A consumer brand needs a robot vacuum cleaner to sell under its own name and have built under contract. Its buyers live in flats with hard floors, short carpet and pets. They want daily cleaning under sofas and along skirting boards without having to watch the machine. They will empty the dust, cut hair out of the brushes and, after some years, change the battery. They own no tools beyond a screwdriver. The robot must notice furniture before it pushes it, and must not fall down stairs. It has to find the brand's existing dock by its 38 kHz infrared signal, and accept the brand's clip-on mop tank. The shop price is set at about 200 euros, which fixes the factory cost.

| Need | Target or limit |
|---|---|
| Yearly volume | 150,000 |
| Width and length, without flexible bristles | at most 370 mm |
| Height on the floor | at most 90 mm |
| Mass, empty | at most 3.0 kg |
| Cleaning time on hard floor, at 25 W | 80 min |
| Suction pressure at the fan | 2,000 Pa |
| Dust held | 0.15 kg, at least 0.25 litre |
| Travel speed | at least 0.25 m/s |
| Door sills crossed | 12 mm |
| Push at which furniture is noticed | at most 4 N |
| Short knock on a wall, head-on | 100 N |
| Dock contacts | 84 mm apart, 59.5 mm behind the foremost point, 12.5 mm above the floor; 19 V, 0.6 A |
| Mop tank hooks | two slots 14 x 4 mm, 120 mm apart, 43 mm ahead of the rear edge |
| Safety | IEC 60335-2-2; battery to IEC 62133-2 |
| Factory cost | at most 70 euros |

# The design

**1. What the limits ask of the machine**

I design for 2.5 kg, so the weight is 24.5 N. Three cases size the drive and shell:
- Carpet: with a drag of 0.2 of the weight, each wheel needs 4.9 N × 34 mm / 2 = 0.083 N m.
- A 12 mm sill: a 68 mm wheel under half the weight needs 12.25 N × √(34² − 22²) mm = 0.32 N m.
- A wall: 100 N must reach the chassis without passing through the bumper's switches.

**2. Staying under the sofa**

A laser turret would map rooms better, but it needs some 20 mm above the lid. That makes about 97 mm, and it is costly. A gyroscope and encoders on the wheel motors steer instead.

The wheels set the height. Above the 68 mm tyre come 3 mm of air, a 2 mm deck and the lid, and the rim's crest ends at 78 mm. An 80 mm wheel would climb better but bring the crest to 90 mm, with nothing in hand.

The body is round, 330 mm across, so it has no corners to catch on furniture as it turns. The axle lies 19 mm behind the centre, so in a corner of the room the robot backs off a little before it turns.

**3. Who sits where**

A dust drawer at the rear would need a dirt duct over the axle line and would take the fan's place. So the bin stands in the middle, under the lid, directly behind the roller. The fan is behind it and the battery in front, with the main board above the battery. About the axle, the battery (195 g × 94 mm) outweighs the fan (150 g × 96 mm), which helps keep the front caster down.

**4. Wheels that follow the floor**

Fixed wheels would lose grip when a sill lifts the belly. Each wheel therefore hangs on a 60 mm arm that drops 25 mm under a tension spring. On flat floor the arm rests on a solid stop, so the stop sets the running height.

The motor sits on the arm's pivot. Three spur stages give 44/12 × 56/12 × 50/14 = 61:1. At 5,200 rpm that is 85 rpm, or 0.30 m/s. The drive is rated at 0.11 N m and stalls at 0.65 N m, which covers both cases above.

At stall the last pinion carries 0.65 N m / 20 mm = 32.5 N. With a form factor of 0.3, its teeth see 32.5 / (5.7 × 0.8 × 0.3) = 24 MPa, against some 60 for acetal at yield, and 4 MPa at the rated load. The axle runs in a 688 ball bearing beside the wheel and a plain journal at the far end.

**5. Getting dirt and hair off the floor**

Two side brushes of 75 mm radius, and a little more when the floor bends them flat, reach at least 45 mm beyond the rub strip diagonally and 20 mm sideways, for the skirting board. Inward they overlap the 140 mm roller by at least 33 mm on each side. Their 24:1 gearing gives about 170 rpm.

Under load the roller turns at about 1,350 rpm through 5.9:1. Two rubber blades alternate with two bristle rows in a V that gathers dirt toward the 64 mm throat. A fixed brush head would jam on carpet, so the whole head rises 5 mm on four posts.

For hair, two thumb latches free the guard. The roller then slides 6 mm off its drive and drops out without tools.

**6. Air that does not leak**

When the head rises 5 mm, its 45° throat moves 3.5 mm closer to the bin. A foam ring would have to work between gaps of 5.4 and 1.9 mm, so a flared EPDM lip bridges them.

Air passes a mesh, a pleated filter and a flat duct to a bought 2,000 Pa blower on three grommets. The bin's outlet leans 5°, so lowering the bin wedges it against its seal, and magnets hold it down.

**7. Noticing furniture and stairs**

A bumper that only slides backward misses side knocks. This one has two posts in triangular slots, so a push from the side also drives a post back against a microswitch. At the end of its 4 mm travel, four buffers meet the chassis floor's edge. If only the middle two bear, the stress is 100 / (2 × 1.6 × 1.8) = 17 MPa, against roughly 40 for ABS.

Seven infrared sensors look through a dark window, and two receivers find the dock. Four more sensors watch for edges. The front pair looks 21.5 mm ahead of the caster's contact, which leaves 72 ms at 0.3 m/s, less what braking takes.

**8. Eighty minutes on one charge**

Three cells in series would give about 61 minutes. Four give 14.4 V × 2.6 Ah × 0.9 / 25 W = 81 minutes. I buy the pack complete with its protection board, so that its maker can certify it.

Leads to the fan, speaker and bin switch lie in forks along the robot's right side. Those to the wheel motors have a loop for the arms' swing. No plug of a motor, the fan, the pack or the dock fits a sensor's or switch's socket; the three brush motors do share one type.

**9. What the 70 euros decide**

- Wheels, brushes and roller use brushed motors; only the fan is brushless.
- Wheel and side-brush motors share one pinion, four per robot.
- One arm cover fits both sides.
- A robot has 17 toothed pieces, 2.55 million a year. Cut gears lose to moulded ones.

**Making**

- Shells, chassis, bumper and ducts: injection-moulded ABS, with walls mostly near 2 mm and draft of 0.6 to 1°. Slides form the hinge holes, vents and window recesses.
- Arm and gear cases: moulded PA6-GF30, to hold the gears' centres.
- Gears: acetal against PA6 in every mesh.
- Bin and its cover: clear PC, so the dust shows.
- Tyres: TPE moulded over ABS wheels. Brush hubs: PP moulded over bought tufts.
- Blades and throat lip: moulded EPDM. Flat seals: die-cut foam.
- Charging pads: stamped brass, nickel-plated.
- Bought: motors, blower, pack, filters, sensors, switches, speaker, bearings, pins and screws.

**Assembly and service**

1. Build the arms, side drives, brush head and caster separately. The roller tube fits its caps either way round, so a fixture must set the V.
2. Fit the caster, speaker, edge sensors, pads and fixed switches to the chassis.
3. Lower in the arms, their housings and springs, the side drives and the brush head.
4. Add the fan, ducts, sensor carrier and main board; plug in the leads.
5. Fit the top housing, rear panel, bin, lid, bumper and trim.
6. From below, fit the battery, bottom cover, roller, guard and side brushes.

To change the battery, remove both side brushes, then six screws and the bottom cover.

**Check against the brief**

| Target | Verdict |
|---|---|
| Yearly volume | served by moulded parts; output to be tested in production |
| Width, length | met: 333 mm over the rub strip, of 370 |
| Height | met: 78 mm, of 90 |
| Mass | estimated 2.5 kg; to be tested |
| Cleaning time | 81 min if the draw is 25 W and nine tenths of the charge is usable; to be tested, with cells of higher capacity if it falls short |
| Suction | rated 2,000 Pa at 14.4 V, with nothing in hand; a pack at 12 V may need a stronger blower, to be tested |
| Dust | volume met: about 0.28 litre, for 0.25 asked, ahead of the mesh (2,160 mm² × 141 mm, less 0.02 for the cover's finger pockets); 0.15 kg fits only if the dust weighs 0.54 kg per litre or more, which household fluff doesn't: the buyer must name the test dust, or the bin must grow |
| Speed | met: 0.30 m/s, for 0.25 asked |
| Sills | torque suffices; grip isn't shown, as a head-on edge asks for 25.9 / 22 = 1.2; the belly clears only 10 mm and must slide over, so to be tested, with a coarser tread as the remedy |
| Noticing furniture | estimated under 3 N; to be tested |
| 100 N knock | buffers suffice; whole bumper to be tested |
| Stairs | not shown: sensing and braking must fit in the 21.5 mm, to be worked out, then to be tested at full speed |
| Dock, mop tank | contacts met: 84 mm apart, 59.5 mm back, 12.5 mm up; slots met: 14 × 4 mm, 120 mm apart, 43 mm from the rear edge; charging puts up to 8.4 of the dock's 11.4 W into the pack; finding the dock to be tested |
| Safety standards | to be tested |
| Cost | not costed, so a priced parts list is due before release; served by the steering, shared pinion and cover, brushed motors and moulded gears |

Weak spots:
- The open lid is a long lever. About 9 N at its edge tips the robot, and with the body held down its heel is estimated to yield from 12 N. This stays open: the heel must be thicker, or the hinge let go first.
- Charging at 0.5 A takes over five hours.
- There are 87 screws, which costs assembly time.
- The wheels have no brake; the motor driver has to hold them.

design.py (build123d, millimetres) builds the pieces and their assembly, and ends with product, the parts list, where each made piece names the folder of its shop programs. Its other words: bodies: what moves as one, the first standing still; joins: how the copies of a body hold; joints: a tree, each at 0 in the pose drawn; stops: copies that meet at the end of a range; couples: gears, screws, belts and cables; followers: pushed along until they touch; rolls: how it runs on the floor; springs: their two ends; cables: drawn only; order: each copy with the way it comes from, and how far; show: about six seconds of the product at work; along: threaded on before the wire is fixed; bends: pressed aside as the other moves; limbs: a latch, tab or flap that bends as part of its piece; yearly: how many are made in a year; spec: the ratings, loads, sizes and flows of such a product; drives: what moves each axis; tools: tool points with their payload. Part 1 of 4:

FILE: design.py
"""Robot vacuum cleaner, 330 mm, with two side brushes, a roller and a bin under the lid."""
import math

from build123d import *

# Forward is -y and the robot's left is +x. Heights count from the floor that it runs on.

# Mouldings
WALL, PLATE = 2, 2.5  # walls, and the large flat plates
DRAFT = 1
STEEP = 0.6  # draft of tall walls
PILOT, CLEAR, BOSS = 2.1, 2.9, 5.8  # for screws 2.6
SMALL_PILOT, SMALL_CLEAR, SMALL_BOSS = 1.75, 2.5, 4.6  # for screws 2.2
PIN_TIGHT, PIN_FREE = 1.97, 2.15  # for pins 2, whose knurls of 2.2 are drawn plain
LUG_R = 3.4  # round a screw
BACKLASH = 0.08  # taken off each tooth, in modules

# Body
BODY_R = 165
TOP_Z = 78
HEM_Z = 21.5  # lower edge of the side wall
DECK_R, DECK_Z = 151.5, 73
LEDGE_R, LEDGE_Z = 156.8, 70.7
FLOOR_R, FLOOR_Z = 152, 20  # top of the chassis floor
BELLY_R, BELLY_Z = 155.5, 10  # the bottom cover's rim, and the floor clearance
SIDE_FROM, SEAM = 91.7, 128  # the fixed side walls, in degrees from the front
TONGUE_FROM = 86
TOP_SCREWS = [(s * x, y) for s in (1, -1) for x, y in ((72, -62), (125, 80), (92, 108))]
TOP_SEAT_Z = 60
PANEL_R, PANEL_ANGLES, PANEL_SEAT_Z = 157, (140, 220), 26
VENT_PITCH, VENT_COUNT, VENT_W, VENT_Z = 8, 20, 4, (29, 46)
BELLY_SCREWS = [(s * x, y) for s in (1, -1) for x, y in ((79, -110), (56, -78), (73, 98))]
TANK_SLOTS = [(60, 122), (-60, 122)]  # for the clip-on mop tank

# Lid and button
LID_R, LID_Z, LID_EDGE_Z, LID_EDGE_R = 151.5, 76.5, 73.2, 1.7
HINGE_X, HINGE_Y, HINGE_Z, LID_OPEN, LID_HEEL = 30, -140, 72.1, 95, 9
CHEEK_R, CHEEK_W, CHEEK_FOOT, KNUCKLE_W, HINGE_PIN_L, TROUGH_X, TROUGH_Z = 2.3, 6.5, 5, 7, 20, 55.5, 59.2
MAGNET_D, MAGNET_T, LID_MAGNET_T, MAGNET_AT, MAGNET_Z = 8, 3, 1.5, (-33, 138), 68.8
SCOOP_X, SCOOP_R, SCOOP_Z = 17, 143, 67  # it reaches in under the lid
BUTTON_Y, BUTTON_W, BUTTON_L, BUTTON_R = -105, 31, 25, 10.5
BUTTON_TRAVEL, BUTTON_PLAY = 0.25, 0.3  # the play keeps it from holding its switch down
KEY_BOARD_Z, KEY_BOARD_X, KEY_BOARD_Y = 64.2, 28, (-9, 25)  # about the button
KEY_SCREW_X, KEY_SOCKET_Y = 23, 25
MAIN_SWITCH_AT, MAIN_SWITCH_TRAVEL = (18, 19.5), 2  # on the button board, under the lid

# Bumper
BUMPER_END, BUMPER_WALL, BUMPER_LIP_R, BUMPER_TRAVEL = 89.7, 3, 156.6, 4
BUMPER_ROOM, TONGUE_R = 4.7, 157.5  # room behind the bumper all round, so that it can yaw and float sideways
WINDOW_Z, WINDOW_H, WINDOW_END_Y, WINDOW_T = 51.5, 30, -20, 1.5
APERTURE_Z = (41, 62)
FRONT_APERTURES = [(-31, 31), (45, 77), (-77, -45)]  # in x
SIDE_APERTURES = [(-119, -78), (-64, -37)]  # in y
STRIP_Z, STRIP_PROUD, STRIP_SUNK = (25.5, 31.5), 2.5, 0.8
TRIM_END, TRIM_Z = 76, 15.2
TRIM_LIP_R, TRIM_LIP_Z, TRIM_BEAD_R = 148, (16.3, 17.9), 158.5  # the lip slides between floor and bottom cover, behind a bead that laps the cover's edge
COLUMN_R, COLUMN_ANGLES = 160.3, (-64, -39.5, 39.5, 64)
GUIDE_X, GUIDE_Y, GUIDE_D, GUIDE_BACK, BUFFER_X = 63, -129.5, 6, 4.4, (12, 42)
GUIDE_FLANK, GUIDE_TURN = 40, 25  # half the angle of the posts' slots, and how far their backs and the switches are turned
BUMPER_SPRING_Y, BUMPER_SPRING_L, BUMPER_SPRING_Z = -123.5, 16, 15
BUMPER_SPRING_WIRE, BUMPER_SPRING_D = 0.3, 4.5

# Sensors
SHELF_R, SHELF_Z, CARRIER_R, CARRIER_END = 139.5, 47, 151.8, 66.4
CARRIER_POST_R, CARRIER_POSTS = 144, (-64, -34, 34, 64)
SENSOR_R, SENSOR_LUG, RECEIVER_ANGLE = 146, (10, 1.5), 8.5
WALL_SENSOR_R, WALL_SENSOR_Z, WALL_SENSOR_ANGLE = 150, 55, 72  # these two stand higher, over the wheel motors
SENSOR_ANGLES = (-WALL_SENSOR_ANGLE, -52, -22, 0, 22, 52, WALL_SENSOR_ANGLE)
CLIFFS = [(28, -136), (-28, -136), (130, -38), (-130, -38)]  # the front pair looks 21 ahead of where the caster stands
CLIFF_W, CLIFF_L = 16, 8
SWITCH_PINS, SWITCH_T, SWITCH_HINGE, SWITCH_REACH, SWITCH_LIFT, SWITCH_LEAF = 6.5, 5.8, (-5.4, 5.3), 16, 19, 0.3
SWITCH_PILOT = 1.35  # for screws 1.7
# The lever's tip stands 10.7 from the holes when free; it switches at 8.5 +-0.9 and lies flat at 5.5
SWITCH_IDLE, SWITCH_PRESSED = 10.2, 6.6

# Wheels and their arms
WHEEL_D, WHEEL_W, WHEEL_X = 68, 18, 128
RIM_D, TREAD_COUNT, TREAD_DEPTH = 56, 20, 2.6
DROP = 25
PIVOT_Y, PIVOT_Z, ARM_X = -40.5, 38.5, 101
WHEEL_STAGES = [(0.5, 12, 44, 0.35), (0.6, 12, 56, 0.35), (0.8, 14, 50, 0.3)]  # module, pinion, wheel, shift
PINION_W = 4.5
FIRST_GEAR_Z = (0.2, 7.5, 11, 11.8)  # of each gear: one end, its wheel's two faces, the other end
SECOND_GEAR_Z = (0.2, 0.7, 5, 11.8)
AXLE_GEAR_Z = (-2.8, 5.6, 11.3, 26.8)
ARM_DEPTH, ARM_NOSE_R, ARM_TAIL_R = 14, 18, 23.2
ARM_SCREWS = [(s, k * t) for k in (1, -1) for s, t in ((14, 15.6), (45.5, 18.4))]
TRUNNION_D = 8
FIN_R, FIN_T, HORN_R = 26, 3, 28.5
WELL_ROOF_Z, FENDER_GAP, FENDER_X = 60, 3, 117  # round the tyre when the robot stands on it, and its top leans inboard
ARM_ROOM_X, WHEEL_ROOM_X, WELL_Y, WHEEL_ROOM_Y, SADDLE_Y = (96.4, 115.4), (118.2, 139), (-59.4, 55.8), -22.6, -18  # inside the left well
WELL_SCREWS, WELL_POST_D = [(91, -58), (144.3, -16), (118, 61.1)], 7.4
WHEEL_SPRING_X, ANCHOR_Y, WHEEL_SPRING_WIRE, WHEEL_SPRING_D = 102.5, 42, 0.8, 6.5
DROP_SWITCH_X = 117.5

# Caster
CASTER_Y, CASTER_WELL_R, CASTER_ROOF_Z, CASTER_SOCKET_Z = -121, 20, 26, 40
CASTER_TRAIL, CASTER_D, CASTER_W, CASTER_AXLE_L, STEM_D, SKID_Z = 6.5, 18, 12, 16, 4, 3.6

# Side brushes
BRUSH_X, BRUSH_Y, BRUSH_R, BRUSH_TURNS = 112, -80, 75, (4, 9)  # each is turned by so many teeth of its gear
TUFT_ROOT, SLEEVE_R = (9, 13.4), 20  # radius and height where a sleeve leaves the hub, and the radius at which it ends
SIDE_STAGES = [(0.5, 12, 52, 0.35), (0.5, 10, 56, 0.4)]
SIDE_SLANT, SIDE_R, SIDE_H, SIDE_PIN_Z, SIDE_LUGS = 15, 16.6, 12.2, -2, [(20, 20.5), (20, -20.5)]
BRUSH_SQUARE, BRUSH_SEAT_Z, BRUSH_RECESS_R, HUB_R, HUB_FOOT_Z = 5, 11.3, 30, 10.5, 6.9
SIDE_MIDDLE_Z = (2.25, 6.9, 9.8, SIDE_H - 0.2)
SIDE_OUTPUT_Z = (BRUSH_SEAT_Z - FLOOR_Z, 2.5, 6.4, SIDE_H + 1.8)

# Roller and brush head
ROLLER_Y, ROLLER_Z, ROLLER_R, ROLLER_HALF, TUBE_R, BRISTLE_R = -14, 20, 21, 70, 11, 21.5  # blades and bristles reach into the floor
GROOVE_Z, GROOVE_R, CHEVRON, BLADE_T, BRISTLE_T, CAP_RIM = 8.4, 13, 4, 1.6, 2.4, 3
ROLLER_SQUARE, SQUARE_L, ROLLER_SHIFT = 6, 5, 6  # the roller slides so far toward its idle end to come off its drive
HOOD_X, IDLE_X, HOOD_Y, HOOD_FOOT_Z, HOOD_WALL = 77, 80.5, (-38, 17.1), 7, 1.8
HOOD_SLOPE, THROAT_X, THROAT_Y, THROAT_GAP = 41.4, 32, (2, 13), 5.4  # y + z on the throat's face; the gap to the bin
HEAD_FLOAT, HEAD_POSTS, HEAD_LUG_R, HEAD_LUG_T = 5, [(25, -43.5), (-45, -43.5), (83, 23), (-83, 23)], 5, 3  # the head rises on four posts
LATCH_X, LATCH_W, LATCH_Z, HOOK_W, HOOK_Z, GUARD_NOSE, GUARD_TAIL = 62, 16, 8, 10, 9, 8.5, 7
BLOCK_W, BLOCK_L = 15, 7.5
ROLLER_STAGES = [(0.6, 12, 48, 0.35), (1, 17, 25, 0)]
DRIVE_SLANT, DRIVE_DEPTH, DRIVE_LUGS, DRIVE_BOSS_D, DRIVE_BOSS_H = 50, 12.5, [(21, 19.5), (21, -19.5)], 18.6, 3
DRIVE_SCREW_S, DRIVE_NOSE_R, CAP_R, ROLLER_PINION_W = 49.6, 15.8, 14.5, 5
OUTPUT_BEARINGS_Z, ROLLER_PIN_Z = (-2, 9.3), 1
ROLLER_MIDDLE_Z = (4.2, 2.8, 6.5, DRIVE_DEPTH - 0.2)
ROLLER_OUTPUT_Z = (-DRIVE_BOSS_H, 7, 11.9, OUTPUT_BEARINGS_Z[1] + 4.8)

# Bin and air path
BIN_X, BIN_Y, BIN_TOP_Z, BIN_WALL = 73, (-6, 74), 69, 1.8
SEAL_T, SEAL_GAP = 3, 2.1  # foam seals are of soft, semi-closed EPDM sponge, 10 kPa at this squeeze
COVER_Z, COVER_SEAL_T, COVER_SEAL_W, BIN_MAGNET_Y = 70, 1.5, 3.4, 38
BIN_CATCH_Y, BIN_CATCH_Z, BIN_TAB, BIN_LATCH_WEB, FILTER_Y = 34, 57, 10, 8, (53, 56, 66)
FILTER_STUDS = [(s * 66.3, z) for s in (1, -1) for z in (10, 38)]
OUTLET_X, OUTLET_Z, OUTLET_Y, OUTLET_LEAN = 52, (56.8, 64.8), 75.2, 5  # its face leans, so that the bin wedges onto its seal
BAY_X, BAY_Y, BAY_WALL_Z, COLLAR_Z = 77.5, (-7.5, 74.6), 48, 58
RIB_T, DECK_RIB_Z = 1.2, 66.5
BIN_SWITCH_Y, BIN_SWITCH_Z = 44, 23
FAN_X, FAN_Y, FAN_Z, FAN_TOP_Z = 16, 115.5, 22, 51
FAN_LUG_R, FAN_LUG_ANGLES, FAN_LUG_Z = 46, (-22, 35, 205), 36
FAN_MOUTH_X, FAN_MOUTH_Y, FAN_INLET_D = -28, (130, 154), 26
DUCT_X, DUCT_Y, DUCT_Z, DUCT_R = 58, 78.1, (53.1, 68.5), 21
DUCT_SCREWS = [(63, 82), (-63, 82), (-32, 116)]
EXHAUST_SCREWS, EXHAUST_Y, EXHAUST_TOP_Z = [(-52, 120.5), (-74, 120.5)], 124.5, 53.2
SPEAKER = (-47, 97)
CORRIDOR_X, WIRE_FORKS_Y, WIRE_FORK_Z = -89, (-46, 29, 69), (35, 45)  # the leads to the rear lie in three forks

# Battery, charging pads and main board
PACK_L, PACK_W, PACK_Y = 70, 37, -74.5
PACK_PLUG, PACK_PLUG_L = (-41.3, -58, 40), 24.8  # beside the pack, in its pocket
POCKET_X, POCKET_W, POCKET_ROOF_Z = (-46, 35.9), 38.8, 50.9
PAD_X, PAD_Y, PAD_W, PAD_T, PAD_TAB_W, PAD_TAB_H, PAD_WINDOW = 42, -108, 21, 0.5, 4, 15, 18
PAD_BLADE, PAD_EYE_D, PAD_EYE_Z, PAD_BEND_R = (2.8, 7), 1.2, 12, 0.6  # each tab ends in a push-on blade DIN 46244, 2.8 x 0.5
BOARD_X, BOARD_Y, BOARD_Z, BOARD_T = 60, (-120, -58), 55.5, 1.6
BOARD_SCREWS = [(s * 54.5, y) for s in (1, -1) for y in (-115, -63)]
SERIES = {"PH": (2, 3.9, 7.6, 4.8), "XH": (2.5, 4.9, 9.2, 6.1), "VH": (3.96, 3.9, 16, 8.5)}  # JST side entry: pitch, width over the pins, depth, height
PIN_ROW = {"PH": 6.25, "XH": 7.6, "VH": 13.45}  # behind the mouth
SOCKETS = {  # series, ways, edge, place along it; no plug that carries a supply fits a socket of another duty
    "battery": ("VH", 3, "rear", -43), "bin": ("PH", 2, "rear", -32), "speaker": ("PH", 2, "rear", -23),
    "fan": ("PH", 4, "rear", -12), "button": ("PH", 5, "rear", 2), "roller": ("XH", 2, "rear", 17),
    "left drop": ("PH", 2, "left", -71), "left wheel": ("PH", 6, "left", -82.5), "left side cliff": ("PH", 3, "left", -95), "left brush": ("XH", 2, "left", -104.5),
    "right drop": ("PH", 2, "right", -71), "right wheel": ("PH", 6, "right", -82.5), "right side cliff": ("PH", 3, "right", -95), "right brush": ("XH", 2, "right", -104.5),
    "left bumper": ("PH", 2, "front", 48), "left front cliff": ("PH", 3, "front", 40), "left sensors": ("PH", 15, "front", 19),
    "dock": ("XH", 3, "front", -3),
    "right bumper": ("PH", 2, "front", -48), "right front cliff": ("PH", 3, "front", -40), "right sensors": ("PH", 12, "front", -22),
}

# Sizes that follow from those above
SIDES = (1, -1)
UNDER_Z = FLOOR_Z - PLATE
INSIDE_Z = BELLY_Z + PLATE
G1_S, G2_S, ARM_L = (sum(m * (a + b) / 2 for m, a, b, _ in WHEEL_STAGES[:n]) for n in (1, 2, 3))
ARM_UP = math.degrees(math.asin((WHEEL_D / 2 - PIVOT_Z) / ARM_L))
ARM_DOWN = math.degrees(math.asin((WHEEL_D / 2 - DROP - PIVOT_Z) / ARM_L))
SWING = ARM_UP - ARM_DOWN
FIN_ANGLE = 90 - (ARM_UP + ARM_DOWN) / 2  # upright at half travel
SIDE_MID_S, SIDE_MOTOR_S = (sum(m * (a + b) / 2 for m, a, b, _ in SIDE_STAGES[n:]) for n in (1, 0))
DRIVE_MID_S, DRIVE_MOTOR_S = (sum(m * (a + b) / 2 for m, a, b, _ in ROLLER_STAGES[n:]) for n in (1, 0))
BIN_SLOPE = HOOD_SLOPE + THROAT_GAP * math.sqrt(2)
AXLE_Y = PIVOT_Y + ARM_L * math.cos(math.radians(ARM_UP))
RELIEF_R = TRIM_LIP_R - BUMPER_ROOM - 0.3
HEAD_POST_Z = FLOOR_Z + HEAD_LUG_T + HEAD_FLOAT


def sin(a):
    return math.sin(math.radians(a))


def cos(a):
    return math.cos(math.radians(a))


def tan(a):
    return math.tan(math.radians(a))


def bearing(r, a):
    """The point at radius r, a degrees from the front toward the left."""
    return r * sin(a), -r * cos(a)


def skin_r(z):
    """Radius of the side wall at that height."""
    return BODY_R - (z - HEM_Z) * tan(STEEP)


def both(points):
    """The points of the left side and their mirror images."""
    return [(s * x, y) for s in SIDES for x, y in points]


def frame(origin, z_dir=(0, 0, 1), x_dir=None):
    return Plane(origin, x_dir=x_dir, z_dir=z_dir).location


def spot(place, x=0, y=0, z=0):
    return tuple((place * Pos(x, y, z)).position)


# Sketches


def rect(x0, x1, y0, y1, r=0):
    with BuildSketch() as sketch:
        with Locations(((x0 + x1) / 2, (y0 + y1) / 2)):
            Rectangle(abs(x1 - x0), abs(y1 - y0))
        if r:
            fillet(sketch.vertices(), r)
    return sketch.face()


def disc(x, y, d):
    with BuildSketch() as sketch:
        with Locations((x, y)):
            Circle(d / 2)
    return sketch.face()


def outline(*points):
    """A closed outline through the points; a point in square brackets is the middle of an arc."""
    edges, ring = [], [*points, points[0]]
    for k, (a, b) in enumerate(zip(ring, ring[1:])):
        if isinstance(b, list):
            edges.append(Edge.make_three_point_arc(a, tuple(b), ring[k + 2]))
        elif not isinstance(a, list):
            edges.append(Edge.make_line(a, b))
    face = Face(Wire(edges))
    return face if face.normal_at().Z > 0 else -face


def hull(*circles):
    """The belt round circles (x, y, radius), which are listed anticlockwise."""
    def normal(a, b):
        return math.atan2(b[1] - a[1], b[0] - a[0]) - math.acos((a[2] - b[2]) / math.dist(a[:2], b[:2]))

    points = []
    for before, (x, y, r), after in zip(circles[-1:] + circles, circles, circles[1:] + circles):
        start = normal(before, (x, y, r))
        sweep = (normal((x, y, r), after) - start) % math.tau
        first, middle, last = ((x + r * math.cos(start + sweep * f), y + r * math.sin(start + sweep * f)) for f in (0, 0.5, 1))
        points += [first, list(middle), last]
    return outline(*points)


def sector(r0, r1, a0, a1):
    return outline(bearing(r0, a0), bearing(r1, a0), list(bearing(r1, (a0 + a1) / 2)), bearing(r1, a1), bearing(r0, a1), list(bearing(r0, (a0 + a1) / 2)))


def teeth(stage, driven):
    """Involute teeth, 20 degrees, of a stage's pinion or wheel. A pinion has a tooth on the x axis, a wheel a gap."""
    module, count, shift = stage[0], stage[1 + driven], stage[3] * (-1 if driven else 1)
    base = module * count / 2 * cos(20)
    root, tip = module * (count / 2 - 1.25 + shift), module * (count / 2 + shift + (0.85 if shift > 0 else 1))

    def half(r):
        slope = math.acos(min(base / r, 1))
        return (math.pi / 2 + 2 * shift * tan(20) - BACKLASH) / count + tan(20) - math.radians(20) - math.tan(slope) + slope

    points = []
    for k in range(count):
        middle = (k + driven / 2) * math.tau / count
        for way, radii in ((-1, (root, (max(root, base) + tip) / 2, tip)), (1, (tip, (max(root, base) + tip) / 2, root))):
            a, b, c = ((r * math.cos(middle + way * half(r)), r * math.sin(middle + way * half(r))) for r in radii)
            points += [a, list(b), c]
    return outline(*points)


# Features


def straight(face, z0, z1):
    return Solid.extrude(face.moved(Pos(0, 0, z0)), (0, 0, z1 - z0))


def drafted(face, z0, z1, angle=DRAFT):
    """The outline at z0, extruded to z1 and narrowing by the draft angle."""
    solid, way = straight(face, z0, z1), math.copysign(1, z1 - z0)
    walls = [f for f in solid.faces() if abs(f.normal_at().Z) < 0.5]
    return solid.draft(walls, Plane((0, 0, z0), z_dir=(0, 0, way)), angle)


def peg(x, y, d, z0, z1, angle=DRAFT):
    """A round boss or hole of diameter d at z0."""
    plane, height = Plane((x, y, z0), z_dir=(0, 0, z1 - z0)), abs(z1 - z0)
    return Solid.make_cone(d / 2, d / 2 - height * tan(angle), height, plane) if angle else Solid.make_cylinder(d / 2, height, plane)


def bore(x, y, d, z0, z1):
    return peg(x, y, d, z0, z1, 0)


def rod(start, end, d):
    way = Vector(end) - Vector(start)
    return Solid.make_cylinder(d / 2, way.length, Plane(start, z_dir=way))


def box(x0, x1, y0, y1, z0, z1):
    return straight(rect(x0, x1, y0, y1), z0, z1)


def turned(profile, a0=None, a1=None):
    """A profile of (radius, height) revolved about z, all round or between two bearings."""
    face = outline(*profile).moved(Plane.XZ.location)
    return Solid.revolve(face, 360, Axis.Z) if a0 is None else Solid.revolve(face.rotate(Axis.Z, a0 - 90), a1 - a0, Axis.Z)


def across(face, x0, x1):
    """An outline of (y, z) extruded along x."""
    return Solid.extrude(face.moved(Plane.YZ.offset(x0).location), (x1 - x0, 0, 0))


def along(face, y0, y1):
    """An outline of (x, z) extruded along y."""
    return Solid.extrude(face.moved(Plane.XZ.offset(-y0).location), (0, y1 - y0, 0))


def paired(*solids):
    """Features of the left side with their mirror images."""
    return [*solids, *(solid.mirror(Plane.YZ) for solid in solids)]


def join(*features):
    add([solid for feature in features for solid in feature.solids()])


def cut(*features):
    add([solid for feature in features for solid in feature.solids()], mode=Mode.SUBTRACT)


def keep(feature):
    add(feature, mode=Mode.INTERSECT)


def lead_in(x, y, d, z, way):
    """A chamfer at the mouth of a hole that runs from z in the direction way."""
    return Solid.make_cone(d / 2 + 0.3, d / 2 - 0.2, 0.5, Plane((x, y, z), z_dir=(0, 0, way)))


def bearing_seat(x, d, z0, z1):
    """Six straight crush ribs grip the outer ring."""
    ribs = [bore(x + (d / 2 + 0.55) * cos(60 * k + 30), (d / 2 + 0.55) * sin(60 * k + 30), 1.2, z0, z1) for k in range(6)]  # 0.1 tight; a toolmaker brings them to 0.2 after the first shots
    return [peg(x, 0, d + 0.3, z0, z1, STEEP) - ribs, Solid.make_cone(d / 2 + 0.4, d / 2 - 0.2, 1, Plane((x, 0, z0)))]


def pilots(points, z0, z1, d=PILOT):
    return [hole for x, y in points for hole in (bore(x, y, d, z0, z1), lead_in(x, y, d, z0, z1 - z0))]


# Where the modules sit


def arm_frame(s):
    """Origin on the pivot, x toward the axle, z outboard."""
    return frame((s * ARM_X, PIVOT_Y, PIVOT_Z), (s, 0, 0), (0, cos(ARM_DOWN), sin(ARM_DOWN)))


def side_frame(s):
    """Origin on the brush's axis, x toward its motor."""
    return frame((s * BRUSH_X, BRUSH_Y, FLOOR_Z), x_dir=(-s * cos(SIDE_SLANT), -sin(SIDE_SLANT), 0))


def sensor_frame(a):
    r, z = (WALL_SENSOR_R, WALL_SENSOR_Z) if abs(a) == WALL_SENSOR_ANGLE else (SENSOR_R, SHELF_Z)
    return Rot(0, 0, a) * Pos(0, -r, z)


def switch_frame(origin, lever_way, tip_way):
    """A microswitch lying on its side at origin."""
    return frame(Vector(origin) + (0, 0, SWITCH_T / 2), Vector(tip_way).cross(Vector(lever_way)), tip_way)


def lever_press(height):
    """How far a microswitch's lever has turned when its tip stands so high."""
    return round(SWITCH_LIFT - math.degrees(math.asin((height - SWITCH_HINGE[1] - SWITCH_LEAF / 2) / SWITCH_REACH)), 2)


def bumper_switch(s):
    """It faces the back of a guide post, and its lever points inboard."""
    back, inboard = Vector(-s * sin(GUIDE_TURN), cos(GUIDE_TURN)), Vector(-s * cos(GUIDE_TURN), -sin(GUIDE_TURN))
    return switch_frame(Vector(s * GUIDE_X, GUIDE_Y, FLOOR_Z) + back * (GUIDE_BACK + SWITCH_IDLE) - inboard * 11.5, -back, inboard)


DRIVE = frame((HOOD_X, ROLLER_Y, ROLLER_Z), (1, 0, 0), (0, -cos(DRIVE_SLANT), sin(DRIVE_SLANT)))
OUTLET = frame((0, OUTLET_Y, sum(OUTLET_Z) / 2), (0, -cos(OUTLET_LEAN), sin(OUTLET_LEAN)), (1, 0, 0))  # on the bin's face; z points into the bin
TROUGH_Y = HINGE_Y + 0.02 - LID_HEEL * cos(LID_OPEN) - (LID_EDGE_Z - HINGE_Z) * sin(LID_OPEN) + (TOP_Z - HINGE_Z + LID_HEEL) * tan(STEEP)
CHEEKS_X = (HINGE_X - KNUCKLE_W / 2 - 0.15 - CHEEK_W, HINGE_X + KNUCKLE_W / 2 + 0.15)
FIN_STOP_Y = PIVOT_Y + (WELL_ROOF_Z - PIVOT_Z) * tan(SWING / 2) + FIN_T / 2 / cos(SWING / 2)
DROP_SWITCH_Y = PIVOT_Y + FIN_R * sin(SWING / 2) + FIN_T / 2 * cos(SWING / 2) + SWITCH_PRESSED
DROP_SWITCHES = [switch_frame((s * DROP_SWITCH_X, DROP_SWITCH_Y, WELL_ROOF_Z), (0, -1, 0), (-s, 0, 0)) for s in SIDES]
BUMPER_SWITCHES = [bumper_switch(s) for s in SIDES]
BIN_SWITCH = switch_frame((-BIN_X + (BIN_TOP_Z - BIN_SWITCH_Z - 4.5) * tan(DRAFT) - SWITCH_PRESSED, BIN_SWITCH_Y, BIN_SWITCH_Z), (1, 0, 0), (0, -1, 0))
SIDE_SCREWS = [spot(side_frame(s), *lug)[:2] for s in SIDES for lug in SIDE_LUGS]
CARRIER_SCREWS = [bearing(CARRIER_POST_R, a) for a in CARRIER_POSTS]
EYE_ANGLES = (*SENSOR_ANGLES, -RECEIVER_ANGLE, RECEIVER_ANGLE)
SENSOR_SCREWS = [spot(sensor_frame(a), *SENSOR_LUG) for a in EYE_ANGLES]
PANEL_SCREWS = [bearing(PANEL_R, a) for a in PANEL_ANGLES]
TRIM_SCREWS = [bearing(COLUMN_R, a) for a in COLUMN_ANGLES]
FAN_SCREWS = [(FAN_X + FAN_LUG_R * cos(a), FAN_Y + FAN_LUG_R * sin(a)) for a in FAN_LUG_ANGLES]
KEY_SCREWS = [(s * KEY_SCREW_X, BUTTON_Y) for s in SIDES]
PAD_TAB_X = PAD_W / 2 + 0.4 + PAD_T / 2  # from the pad's middle


FIXED_SWITCHES = [*BUMPER_SWITCHES, BIN_SWITCH]  # each on one pin and one screw
SWITCH_SCREWS = [spot(place, -SWITCH_PINS / 2) for place in FIXED_SWITCHES]


def switch_pin(place, k):
    """A moulded pin in one of a microswitch's two holes."""
    x, y, z = spot(place, k * SWITCH_PINS / 2)
    return peg(x, y, 1.96, z - SWITCH_T / 2 - 1, z + 1.6, 0.5)


# The outside


def rim(wall, inner_r):
    """Section of the side wall with its crest and the dish inside it."""
    return [(BODY_R, HEM_Z), (skin_r(TOP_Z - 0.8), TOP_Z - 0.8), [164.17, TOP_Z - 0.23], (163.6, TOP_Z), (163, TOP_Z), [159.5, 74.5], (154.5, DECK_Z), (inner_r, DECK_Z),
            (inner_r, DECK_Z - WALL), (155, DECK_Z - WALL), (158.5, 71.9), (skin_r(74) - wall, 74), (BODY_R - wall, HEM_Z)]


def rim_room(wall=WALL):
    """All that lies under and inside the middle of the rim's section."""
    return turned([(0, HEM_Z - 1), (skin_r(HEM_Z - 1) - wall + 0.7, HEM_Z - 1), (skin_r(75) - wall + 0.7, 75), (159.5, 73.4), (154.5, DECK_Z - 1), (0, DECK_Z - 1)])


def arc_zone(a0, a1, r0=140):
    """Gives the ends of a length of the side wall their draft."""
    return drafted(sector(r0, 175, a0, a1), HEM_Z, TOP_Z + 1, 0.55)


def button_outline(grow):
    return rect(-BUTTON_W / 2 - grow, BUTTON_W / 2 + grow, -BUTTON_L / 2 - grow, BUTTON_L / 2 + grow, BUTTON_R + grow)


def bay_opening():
    """For the bin, for its cover's two tabs, and for the face round its outlet."""
    rooms = [rect(-BAY_X + 0.2, BAY_X - 0.2, BAY_Y[0] + 0.2, BAY_Y[1] - 0.2, 4), rect(-BIN_X - BIN_TAB - 1, BIN_X + BIN_TAB + 1, BIN_CATCH_Y - 11, BIN_CATCH_Y + 11, 2),
             rect(-DUCT_X - 1, DUCT_X + 1, BIN_CATCH_Y, OUTLET_Y + 1.4, 1)]
    return [drafted(room, COLLAR_Z - 1, DECK_Z + 1, -STEEP) for room in rooms]


def scoop(grow=0):
    """Room for a finger under the lid's rear edge."""
    r, z, x = SCOOP_R - grow, SCOOP_Z - grow, SCOOP_X + grow
    section = [(r, z), (159.6, z), [161.7, z + 0.9], (162.6, z + 3), (163, TOP_Z + 0.1), (r - 1, TOP_Z + 0.1)]
    return turned(section, 165, 195) & along(outline((-x, z), (x, z), (x + 7, TOP_Z + 1), (-x - 7, TOP_Z + 1)), 130, 170)


def main_switch_well():
    x, y = MAIN_SWITCH_AT
    return drafted(rect(x - 6, x + 6, BUTTON_Y + y - 3, BUTTON_Y + y + 3, 1.5), DECK_Z - WALL, DECK_Z, -30)


def hinge_zone(behind):
    """The front of deck and lid, as far as so much behind the hinge."""
    return rect(-BODY_R / 2, BODY_R / 2, -BODY_R, HINGE_Y + behind)


def trough_outline(grow=0):
    x, rear, front = TROUGH_X + grow, TROUGH_Y + 1.6 * grow, HINGE_Y - 5 - grow
    return outline((-x, rear), (-x, front), [0, -LID_R - 1.4 - grow], (x, front), (x, rear))


def lid_rooms():
    """Where the lid's front edge and its knuckles swing."""
    half = KNUCKLE_W / 2 + 0.25
    return [drafted(trough_outline(), TOP_Z, TROUGH_Z, STEEP), *paired(drafted(rect(HINGE_X - half, HINGE_X + half, HINGE_Y - 4, HINGE_Y + 3.6), TOP_Z, HINGE_Z - 3.8, STEEP))]


def cheek_windows():
    """The steel that forms the cheeks' undersides rises through these."""
    return paired(*[drafted(rect(x, x + CHEEK_W, HINGE_Y - CHEEK_R - 1, HINGE_Y + 0.3), HINGE_Z - CHEEK_FOOT, 50, -STEEP) for x in CHEEKS_X])


def tongue_zone():
    """The tongue closes the gap behind the bumper's end."""
    return drafted(sector(140, 175, TONGUE_FROM, 100), LEDGE_Z, HEM_Z - 1, STEEP)


def make_top_housing():
    under = DECK_Z - WALL
    with BuildPart() as housing:
        with Locations((0, 0, DECK_Z - WALL / 2)):
            Cylinder(DECK_R, WALL)
        # Side walls, closed at the bumper's gaps
        side = turned(rim(WALL, 150), 90, SEAM + 2) & arc_zone(SIDE_FROM, SEAM - 0.03)
        end = (rim_room() & arc_zone(SIDE_FROM, 100)) - arc_zone(SIDE_FROM + 0.75, 110, 130) - peg(0, 0, 2 * TONGUE_R - 3.4, HEM_Z - 1, TOP_Z, STEEP)
        blade = [(TONGUE_R - WALL, HEM_Z), (TONGUE_R, HEM_Z), (TONGUE_R - 0.5, LEDGE_Z), (153, LEDGE_Z), (153, LEDGE_Z - WALL), (TONGUE_R - WALL - 0.5, LEDGE_Z - WALL)]
        tongue = turned(blade, TONGUE_FROM - 1, SIDE_FROM + 0.5) & tongue_zone()
        join(*paired(side, end, tongue, straight(sector(149.5, 159, SIDE_FROM + 0.2, SIDE_FROM + 0.8), LEDGE_Z - WALL, under + 1)))
        # Ledge under the bumper's lip
        join(turned([(149.7, LEDGE_Z - WALL), (LEDGE_R, LEDGE_Z - WALL), (LEDGE_R, LEDGE_Z), (DECK_R + 0.05, LEDGE_Z), (DECK_R + 0.05, under + 0.5), (149.7, under + 0.5)], -SIDE_FROM - 0.4, SIDE_FROM + 0.4))
        cut(*[bore(x, y + 1, 2 * BUMPER_ROOM + 4.4, 66, LEDGE_Z + 0.1) for x, y in TRIM_SCREWS])  # round the bumper's columns
        # The ledge runs on under the hinge, and has a trough for the lid's front edge
        join(drafted(hinge_zone(5.5), under + 0.5, LEDGE_Z - WALL) & bore(0, 0, 301, 0, TOP_Z),
             drafted(trough_outline(1.5), LEDGE_Z - 1, TROUGH_Z - 1.6, STEEP) & peg(0, 0, 2 * LEDGE_R - 0.4, LEDGE_Z - 1, 50, STEEP))
        cut(drafted(hinge_zone(3.5), LEDGE_Z, TOP_Z, -DRAFT))
        cut(*lid_rooms(), *cheek_windows())
        # Hinge cheeks; the open lid rests against the trough's rear wall
        nose = Pos(HINGE_Y, HINGE_Z) * outline((4.5, -2), (4.5, 0.7), (1.2, 2), [-1.15, 2], (-CHEEK_R, 0), (-2, -1.3), (-0.4, -CHEEK_FOOT), (1.5, -CHEEK_FOOT), (1.5, -2))
        join(*paired(*[across(nose, 0, 50) & drafted(rect(x, x + CHEEK_W, -150, -110), HINGE_Z - CHEEK_FOOT, TOP_Z, STEEP) for x in CHEEKS_X]))
        cut(*paired(rod((CHEEKS_X[0], HINGE_Y, HINGE_Z), (CHEEKS_X[1] + CHEEK_W, HINGE_Y, HINGE_Z), PIN_FREE)))
        gusset = across(Pos(TROUGH_Y, 0) * outline((1, TROUGH_Z), (3, TROUGH_Z), (16, under + 0.5), (1, under + 0.5)), -HINGE_X, HINGE_X)
        join(*[gusset & drafted(rect(x - 0.7, x + 0.7, -BODY_R, BUTTON_Y), under + 0.5, TROUGH_Z, STEEP) for x in (-15, -5, 5, 15)])
        # Collar of the bin's bay, with two ribs that hold the bin back against its seal
        join(drafted(rect(-BAY_X - WALL, BAY_X + WALL, BAY_Y[0] - WALL, BAY_Y[1] + WALL, 6), under, COLLAR_Z, STEEP),
             drafted(rect(-BIN_X - BIN_TAB - 3.4, BIN_X + BIN_TAB + 3.4, BIN_CATCH_Y - 13.2, BIN_CATCH_Y + 13.2, 2), under, COLLAR_Z, STEEP))
        cut(*bay_opening(), drafted(rect(-DUCT_X - 11, DUCT_X + 11, BAY_Y[1] - 2, BAY_Y[1] + 5), COLLAR_Z - 1, under))
        stop_y = BIN_Y[0] + (BIN_TOP_Z - COLLAR_Z) * tan(DRAFT) - 0.05
        stop = across(outline((BAY_Y[0] - 0.5, COLLAR_Z), (stop_y, COLLAR_Z), (stop_y - 0.16, COLLAR_Z + 9), (BAY_Y[0] - 0.5, under)), 0, BAY_X)
        join(*paired(stop & drafted(rect(40, 41.6, BAY_Y[0] - 2, 0), COLLAR_Z, under, STEEP)))
        # Ribs under the deck, which leave room for the brush head's motor to rise
        ribs = [*[(x, x + RIB_T, y0, y1) for x, y0, y1 in ((44, -128, -53), (44, -24, BAY_Y[0] - 1), (86, -118, -55), (86, -22.5, 118))],
                *[(x0, x1, y, y + RIB_T) for x0, x1, y in ((-1, 86.6, -22), (44.6, 86.6, -90), (86.6, 132, 66), (BAY_X + 1, 86.6, 5), (BAY_X + 1, 86.6, 60))]]
        keeper = rect(DROP_SWITCH_X - 5, DROP_SWITCH_X + 5, DROP_SWITCH_Y - 2.6, DROP_SWITCH_Y - 2.6 + RIB_T)  # holds a drop switch on its pins
        join(*paired(*[drafted(rect(*rib), under, DECK_RIB_Z, STEEP) for rib in ribs], drafted(keeper, under, WELL_ROOF_Z + SWITCH_T + 0.1, STEEP)))
        # The finger's room runs on under the lid
        join(scoop(1.8) & peg(0, 0, 2 * DECK_R, under + 0.5, COLLAR_Z, STEEP))
        cut(scoop())
        # Button's guide, main switch's well, bosses and the magnet's seat
        at_button = Pos(0, BUTTON_Y)
        join(drafted(at_button * button_outline(1.8), DECK_Z, DECK_Z + 0.7),
             *[peg(x, y, BOSS + 0.4, under, TOP_SEAT_Z) for x, y in TOP_SCREWS],
             *[peg(x, y, SMALL_BOSS + 0.4, under, KEY_BOARD_Z + BOARD_T) for x, y in KEY_SCREWS],
             peg(*MAGNET_AT, MAGNET_D + 3, under, MAGNET_Z))
        cut(drafted(at_button * button_outline(0.3), under, DECK_Z + 2, STEEP),
            *pilots(TOP_SCREWS, TOP_SEAT_Z, under - 1), *pilots(KEY_SCREWS, KEY_BOARD_Z + BOARD_T, under + 0.6, SMALL_PILOT),
            bore(*MAGNET_AT, MAGNET_D + 0.1, MAGNET_Z, MAGNET_Z + MAGNET_T), main_switch_well())
    return housing.part


def vents():
    return [along(rect(x - VENT_W / 2, x + VENT_W / 2, *VENT_Z, 1), 130, 170) for x in ((k - (VENT_COUNT - 1) / 2) * VENT_PITCH for k in range(VENT_COUNT))]


def make_rear_panel():
    with BuildPart() as panel:
        join(turned(rim(WALL, DECK_R + 0.3), SEAM - 2, 362 - SEAM) & arc_zone(SEAM + 0.03, 359.97 - SEAM))
        for a in PANEL_ANGLES:  # columns with their ribs
            column = drafted(disc(0, -PANEL_R, 5), PANEL_SEAT_Z, TOP_Z, -0.5) + drafted(rect(-0.6, 0.6, -164, -PANEL_R), PANEL_SEAT_Z + 2, TOP_Z, -0.5)
            join((column & rim_room()).rotate(Axis.Z, a))
        cut(*pilots(PANEL_SCREWS, PANEL_SEAT_Z, PANEL_SEAT_Z + 10), *vents())
        low, half = SCOOP_Z - 1.8, SCOOP_X + 1.8
        backing = turned([(DECK_R + 0.4, low), (163.5, low), (163.5, 75), (159.5, 73.4), (DECK_R + 0.3, DECK_Z - 1)], 165, 195)
        join(backing & along(outline((-half, low), (half, low), (half + 7, TOP_Z + 1), (-half - 7, TOP_Z + 1)), 140, 170))
        cut(scoop())
    return panel.part


def heel_bevel():
    """The face under the lid's front edge that lies flat on the trough's wall."""
    y = HINGE_Y - LID_HEEL
    return across(outline((y, LID_EDGE_Z), (y - 4, LID_EDGE_Z + 4 * tan(LID_OPEN - 90 + STEEP)), (y - 4, HINGE_Z), (y, HINGE_Z)), -TROUGH_X, TROUGH_X)


def make_lid():
    under, r, half = LID_Z - PLATE, LID_EDGE_R, KNUCKLE_W / 2
    with BuildPart() as lid:
        with BuildSketch(Plane.XZ):
            add(outline((0, under), (LID_R - 1.7, under), (LID_R - 1.5, LID_EDGE_Z), (LID_R, LID_EDGE_Z), (LID_R - 0.03, LID_Z - r), [LID_R - 0.31 * r, LID_Z - 0.3 * r], (LID_R - r, LID_Z), (0, LID_Z)))
        revolve(axis=Axis.Z)
        # Thicker at the hinge, with recesses for the cheeks; knuckles and the magnet's seat
        join(across(outline((-BODY_R, LID_EDGE_Z), (HINGE_Y + 10, LID_EDGE_Z), (HINGE_Y + 20, under + 0.1), (-BODY_R, under + 0.1)), -BODY_R, BODY_R) & bore(0, 0, 2 * LID_R - 1.5, 0, TOP_Z))
        recess = across(Pos(HINGE_Y, HINGE_Z) * outline((-6.2, 0), (-5.2, 1.1), (-2, CHEEK_R + 0.15), (2.5, CHEEK_R + 0.15), (5.5, 1.1), (6.5, 0)), 0, 50)
        cut(heel_bevel(), *paired(*[recess & drafted(rect(x - 0.15, x + CHEEK_W + 0.15, -150, -130), TOP_Z - 3.4, HINGE_Z, -DRAFT) for x in CHEEKS_X]))
        knuckle = Pos(HINGE_Y, HINGE_Z) * outline((-3.1, 2.8), (-2.8, 0), [0, -2.8], (2.8, 0), (3.1, 2.8))
        join(*paired(across(knuckle, HINGE_X - half, HINGE_X + half)), peg(*MAGNET_AT, MAGNET_D + 2.6, under, DECK_Z))
        cut(*paired(rod((HINGE_X - half, HINGE_Y, HINGE_Z), (HINGE_X + half, HINGE_Y, HINGE_Z), PIN_TIGHT)), bore(*MAGNET_AT, MAGNET_D + 0.1, DECK_Z, DECK_Z + LID_MAGNET_T),
            straight(Pos(0, BUTTON_Y) * button_outline(0.45), LID_EDGE_Z, LID_Z))
    return lid.part


FLANGE_Z = (DECK_Z - WALL - BUTTON_PLAY - 1.5, DECK_Z - WALL - BUTTON_PLAY)


def make_button():
    tip = KEY_BOARD_Z + BOARD_T + 4.3  # the hollow stem stands on the switch
    with BuildPart() as button:
        join(drafted(button_outline(0), FLANGE_Z[1], LID_Z))
        fillet(button.edges().group_by(Axis.Z)[-1], 0.5)
        join(straight(button_outline(1.5), *FLANGE_Z))  # flange under the deck
        cut(drafted(button_outline(-1.4), FLANGE_Z[0], LID_Z - 1.6))
        join(peg(0, 0, 3.6, LID_Z - 1.6, tip) - peg(0, 0, 1.5, tip, LID_Z - 1.6, 0.5))
    return button.part


def skin_layer(depth, z0=HEM_Z + 1, z1=TOP_Z - 2, proud=0):
    """The outer layer of the side wall, round the front."""
    return turned([(skin_r(z0) - depth, z0), (skin_r(z0) + proud, z0), (skin_r(z1) + proud, z1), (skin_r(z1) - depth, z1)], -88, 88)


def window_zone(grow):
    r, y = WINDOW_H / 2 + grow, WINDOW_END_Y - WINDOW_H / 2
    return across(outline((-180, WINDOW_Z - r), (y, WINDOW_Z - r), [y + r, WINDOW_Z], (y, WINDOW_Z + r), (-180, WINDOW_Z + r)), -180, 180)


def front_apertures():
    return [along(rect(x0, x1, *APERTURE_Z, 2), -170, -130) for x0, x1 in FRONT_APERTURES]


def side_apertures():
    return [across(rect(y0, y1, *APERTURE_Z, 2), 102, 170) for y0, y1 in SIDE_APERTURES]


def make_bumper():
    with BuildPart() as bumper:
        join(turned(rim(BUMPER_WALL, 152), -91, 91) & arc_zone(-BUMPER_END, BUMPER_END))
        cut(bore(0, 0, 2 * BUMPER_LIP_R, 60, TOP_Z))
        # Columns for the trim's screws
        column = drafted(hull((0, -COLUMN_R, 2.1), (0, -COLUMN_R - 2, 1.8)), HEM_Z, TOP_Z, -0.5) & rim_room(BUMPER_WALL)
        join(*[column.rotate(Axis.Z, a) for a in COLUMN_ANGLES])
        cut(*pilots(TRIM_SCREWS, HEM_Z, HEM_Z + 9, SMALL_PILOT))
        # Recesses for window and strip, and the apertures that the sensors look through
        cut(skin_layer(WINDOW_T, proud=1) & window_zone(0.15),
            skin_layer(STRIP_SUNK, STRIP_Z[0] - 0.05, STRIP_Z[1] + 0.05, 1) & box(-180, 180, -180, WINDOW_END_Y + 0.1, 0, TOP_Z))
        cut(*front_apertures(), *paired(*side_apertures()))
    return bumper.part


def make_window():
    with BuildPart() as window:
        z0, z1, t, bevel = WINDOW_Z - WINDOW_H / 2, WINDOW_Z + WINDOW_H / 2, WINDOW_T - 0.03, 0.16
        join(turned([(skin_r(z0) - t, z0), (skin_r(z0), z0 + bevel), (skin_r(z1), z1 - bevel), (skin_r(z1) - t, z1)], -88, 88),
             turned([(skin_r(z0) - t, z0), (skin_r(z0), z0), (skin_r(z0 + 1), z0 + 1), (skin_r(z0 + 1) - t, z0 + 1)], -3, 3))  # flat land for the gate
        keep(window_zone(0.02))
    return window.part


def make_rub_strip():
    (z0, z1), r = STRIP_Z, BODY_R + STRIP_PROUD
    with BuildPart() as strip:
        join(turned([(skin_r(z0) - STRIP_SUNK, z0), (r - 1.2, z0), [r - 0.35, z0 + 0.35], (r, z0 + 1.2), (r - 0.1, z1 - 1.2), [r - 0.45, z1 - 0.35], (r - 1.3, z1), (skin_r(z1) - STRIP_SUNK, z1)], -88, 88))
        keep(box(-180, 180, -180, WINDOW_END_Y, 0, TOP_Z))
    return strip.part


def guide_circles(stroke=0, flank=0, grow=0):
    """The left guide post's nose and the two corners of its flat back, when the post has gone so far along a flank of its slot."""
    x, y, back = GUIDE_X + stroke * sin(flank), GUIDE_Y + stroke * cos(flank), GUIDE_BACK - 0.8
    corners = [(x - back * sin(GUIDE_TURN) + k * cos(GUIDE_TURN), y + back * cos(GUIDE_TURN) + k * sin(GUIDE_TURN), 0.8 + grow) for k in (GUIDE_D / 2, -GUIDE_D / 2)]
    return [(x, y, GUIDE_D / 2 + grow), *corners]


def guide_slot():
    """A triangle: the springs centre the post in its tip, and a knock from any side sets it back."""
    outboard, inboard = (guide_circles(BUMPER_TRAVEL * cos(GUIDE_TURN) / cos(flank + GUIDE_TURN), flank, 0.02) for flank in (GUIDE_FLANK, -GUIDE_FLANK))
    return hull(guide_circles(grow=0.02)[0], *outboard[:2], inboard[2], inboard[0])


def cliff_nest(x, y, grow):
    return rect(x - CLIFF_W / 2 - grow, x + CLIFF_W / 2 + grow, y - CLIFF_L / 2 - grow, y + CLIFF_L / 2 + grow)


def make_bumper_trim():
    (low, top), bead = TRIM_LIP_Z, TRIM_BEAD_R
    with BuildPart() as trim:
        join(turned([(164.6, HEM_Z), (164.4, 19.6), (bead + 1, TRIM_Z), (bead + 0.1, TRIM_Z), (bead, low), (TRIM_LIP_R, low), (TRIM_LIP_R, top), (159.6, top), (162.5, 20.5), (162.4, HEM_Z)], -TRIM_END, TRIM_END))
        join(*[peg(x, y, 7.2, top - 0.5, HEM_Z) - turned([(159.6, top - 1), (170, top - 1), (170, HEM_Z), (164.4, 21.2)]) for x, y in TRIM_SCREWS])
        # Ears with the guide posts, and the springs' seats and spigots
        ear = straight(rect(GUIDE_X - 7, GUIDE_X + 7, -145, BUMPER_SPRING_Y, 1), low, top) & bore(0, 0, 306, 0, TOP_Z)
        seat = drafted(rect(GUIDE_X - 4, GUIDE_X + 4, BUMPER_SPRING_Y - 2.2, BUMPER_SPRING_Y), low, INSIDE_Z + 0.2)
        spigot = across(Pos(BUMPER_SPRING_Y, BUMPER_SPRING_Z) * outline((-0.5, -1.7), (2, -1.7), (3, -1), (3, 1), (2, 1.7), (-0.5, 1.7)), GUIDE_X - 0.8, GUIDE_X + 0.8)
        join(*paired(ear, seat, spigot, drafted(hull(*guide_circles()), top, FLOOR_Z + 6, 0.5)))
        # Buffers pass a knock from the bumper's wall to the floor's edge
        wall = BODY_R - BUMPER_WALL - 0.02
        section = turned([(150, top - 0.5), (160, top - 0.5), (163.2, 20.5), (163.2, HEM_Z), (wall, HEM_Z), (wall - 0.04, HEM_Z + 3), (wall - 1, HEM_Z + 4.5), (150, HEM_Z + 4.5)], -30, 30)
        section -= peg(0, -BUMPER_TRAVEL, 2 * FLOOR_R, top - 1, HEM_Z + 5, -STEEP)
        join(*paired(*[section & drafted(rect(x - 0.8, x + 0.8, -170, -130), top - 0.5, HEM_Z + 5, STEEP) for x in BUFFER_X]))
        # The lip keeps clear of the side brushes and the cliff sensors
        notches = [disc(BRUSH_X, BRUSH_Y, 2 * (HUB_R + BUMPER_ROOM + 1)), cliff_nest(*CLIFFS[0], BUMPER_ROOM + 1.5), sector(140, TRIM_LIP_R + BUMPER_ROOM + 1, 68, 80)]
        cut(*paired(peg(GUIDE_X - 0.3, GUIDE_Y + 0.6, 3.4, low, FLOOR_Z + 4.4), *[straight(notch, low, top) for notch in notches]),
            *[hole for x, y in TRIM_SCREWS for hole in (bore(x, y, SMALL_CLEAR, TRIM_Z, HEM_Z), peg(x, y, 4.9, TRIM_Z - 1, HEM_Z - 1.6))])
    return trim.part


def head_opening():
    """Outline of the brush head in the floor, and notches that pass its ledges and latches."""
    y0, y1 = HOOD_Y
    return [rect(-IDLE_X - ROLLER_SHIFT - 1, 93.4, y0 - 0.6, y1 + 0.6), *[rect(s * LATCH_X - LATCH_W / 2 - 1, s * LATCH_X + LATCH_W / 2 + 1, y0 - 2.8, y1 + 8.1) for s in SIDES]]


def guard_opening(grow):
    """The guard rises into the bottom cover; a finger reaches each latch from behind."""
    y0, y1 = HOOD_Y[0] - GUARD_NOSE - 2.5, HOOD_Y[1] + GUARD_TAIL + 0.8
    return [rect(-IDLE_X - ROLLER_SHIFT - 1 - grow, 93.4 + grow, y0 - grow, y1 + grow), *[rect(s * LATCH_X - 9 - grow, s * LATCH_X + 9 + grow, y0 + 9, y1 + 12 + grow, 3 + grow) for s in SIDES]]

def stepped(xs, ys):
    """An L round the left arm and its wheel: x from inboard, y from the front."""
    return outline((xs[0], ys[0]), (xs[1], ys[0]), (xs[1], ys[1]), (xs[2], ys[1]), (xs[2], ys[2]), (xs[0], ys[2]))


def wheel_opening(g):
    return stepped((ARM_ROOM_X[0] - g, 117 + g, WHEEL_ROOM_X[1] + 0.1 + g), (-44 - g, WHEEL_ROOM_Y - 0.9 - g, 53.5 + g))


def belly_openings():
    """For wheels, side brushes and brush head."""
    return [*paired(drafted(wheel_opening(0.1), BELLY_Z - 1, UNDER_Z + 1, STEEP), peg(BRUSH_X, BRUSH_Y, 2 * BRUSH_RECESS_R + 0.3, BELLY_Z - 1, UNDER_Z + 1, STEEP)),
            *[drafted(face, BELLY_Z - 1, UNDER_Z + 1, STEEP) for face in guard_opening(0.1)]]


def trim_room():
    """The bumper's trim slides on the front of the cover's rim."""
    return [straight(sector(RELIEF_R, 170, -82, 82), TRIM_LIP_Z[0] - 0.3, TOP_Z), straight(sector(TRIM_BEAD_R - BUMPER_ROOM, 170, -82, 82), TRIM_Z, TOP_Z)]


def make_bottom_cover():
    with BuildPart() as cover:
        with BuildSketch(Plane.XZ):
            add(outline((0, BELLY_Z), (145.5, BELLY_Z), (BELLY_R, UNDER_Z - 0.5), (BELLY_R, UNDER_Z), (152.9, UNDER_Z), (144.8, INSIDE_Z), (0, INSIDE_Z)))
        revolve(axis=Axis.Z)
        # Rims round the openings, and the screws' wells
        join(*paired(drafted(wheel_opening(1.6), INSIDE_Z - 1, UNDER_Z) & turned([(0, BELLY_Z + 0.5), (145, BELLY_Z + 0.5), (154.5, UNDER_Z), (0, UNDER_Z)]),
                     peg(BRUSH_X, BRUSH_Y, 2 * BRUSH_RECESS_R + 3.4, INSIDE_Z - 1, UNDER_Z) & peg(0, 0, 287, INSIDE_Z - 1, UNDER_Z)),
             *[drafted(face, INSIDE_Z - 1, UNDER_Z) for face in guard_opening(1.6)],
             *[peg(x, y, 9, INSIDE_Z - 1, UNDER_Z) for x, y in BELLY_SCREWS])
        cut(*trim_room())
        cut(*belly_openings(),
            *paired(drafted(rect(PAD_X - PAD_WINDOW / 2 - 1, PAD_X + PAD_WINDOW / 2 + 1, PAD_Y - PAD_WINDOW / 2 - 1, PAD_Y + PAD_WINDOW / 2 + 1, 3), BELLY_Z, INSIDE_Z, 26.5)),
            bore(0, CASTER_Y, 2 * CASTER_WELL_R, BELLY_Z, INSIDE_Z),
            *[straight(rect(x - 6.7, x + 6.7, y - 2.7, y + 2.7, 2.2), BELLY_Z, INSIDE_Z) for x, y in CLIFFS],
            *[straight(rect(x - 7, x + 7, y - 2, y + 2, 1), BELLY_Z, INSIDE_Z) for x, y in TANK_SLOTS],
            *[bore(x, y, 2.5, BELLY_Z, INSIDE_Z) for x, y in speaker_holes()],
            *[hole for x, y in BELLY_SCREWS for hole in (peg(x, y, 6, BELLY_Z, UNDER_Z - WALL), bore(x, y, CLEAR, BELLY_Z, UNDER_Z))])
    return cover.part


def speaker_holes():
    return [SPEAKER, *[(SPEAKER[0] + r * cos(360 * k / n), SPEAKER[1] + r * sin(360 * k / n)) for r, n in ((5, 6), (9.6, 12)) for k in range(n)]]


# The chassis


def well_outline():
    """Outside of the left wheel's well."""
    return stepped((ARM_ROOM_X[0] - 2.4, WHEEL_ROOM_X[0], WHEEL_ROOM_X[1] + 2.3), (WELL_Y[0] - 2.3, WHEEL_ROOM_Y - 1.6, WELL_Y[1] + 2.3))


def well_room(front=WELL_Y[0]):
    """Its inside; the outer saddle stands between arm and wheel."""
    (x0, x1), (x2, x3), rear = ARM_ROOM_X, WHEEL_ROOM_X, WELL_Y[1]
    return outline((x0, front), (x1, front), (x1, SADDLE_Y), (x2, SADDLE_Y), (x2, WHEEL_ROOM_Y), (x3, WHEEL_ROOM_Y), (x3, rear), (x0, rear))


def saddles():
    """The arm's two split bearings; each half has a lead-in of 15 degrees."""
    def eye(r):
        y, z = r * cos(15), r * sin(15)
        return Pos(PIVOT_Y, PIVOT_Z) * outline((r / cos(15), 0), (y, z), [0, r], (-y, z), (-r / cos(15), 0), (-y, -z), [0, -r], (y, -z))

    return [across(eye(TRUNNION_D / 2 + 0.15), 93, 98), across(eye(ARM_NOSE_R + 0.15), 114, 119)]


def pocket(grow, z0, z1):
    """The battery's pocket."""
    return drafted(rect(POCKET_X[0] - grow, POCKET_X[1] + grow, PACK_Y - POCKET_W / 2 - grow, PACK_Y + POCKET_W / 2 + grow, 2 + grow), z0, z1)


def lead_window():
    return drafted(rect(-45, -37, -64, -50, 2), POCKET_ROOF_Z + 3, 34)


def tab_slot(x):
    """Tight on a charging pad's tab, with a lead-in."""
    slot = rect(x - PAD_T / 2, x + PAD_T / 2, PAD_Y - PAD_TAB_W / 2 + 0.04, PAD_Y + PAD_TAB_W / 2 - 0.04)
    return straight(slot, UNDER_Z, FLOOR_Z), drafted(slot, UNDER_Z + 1, UNDER_Z - 0.1, -25)


def screw_wells():
    """Where screws go up into the top housing and the rear panel: x, y and the seat's height."""
    return [*[(x, y, TOP_SEAT_Z) for x, y in TOP_SCREWS], *[(x, y, PANEL_SEAT_Z) for x, y in PANEL_SCREWS]]


def posts():
    """Screw posts: x, y, height and diameter at the top."""
    return [*[(x, y, PIVOT_Z, WELL_POST_D) for x, y in both(WELL_SCREWS)], *[(x, y, FLOOR_Z + SIDE_H - 1.8, BOSS) for x, y in SIDE_SCREWS],
            *[(x, y, SHELF_Z - WALL, BOSS) for x, y in CARRIER_SCREWS], *[(x, y, BOARD_Z, BOSS) for x, y in BOARD_SCREWS],
            *[(x, y, DUCT_Z[0], BOSS) for x, y in DUCT_SCREWS], *[(x, y, FAN_LUG_Z - 1.8, 8) for x, y in FAN_SCREWS], *[(x, y, HEAD_POST_Z, BOSS) for x, y in HEAD_POSTS]]
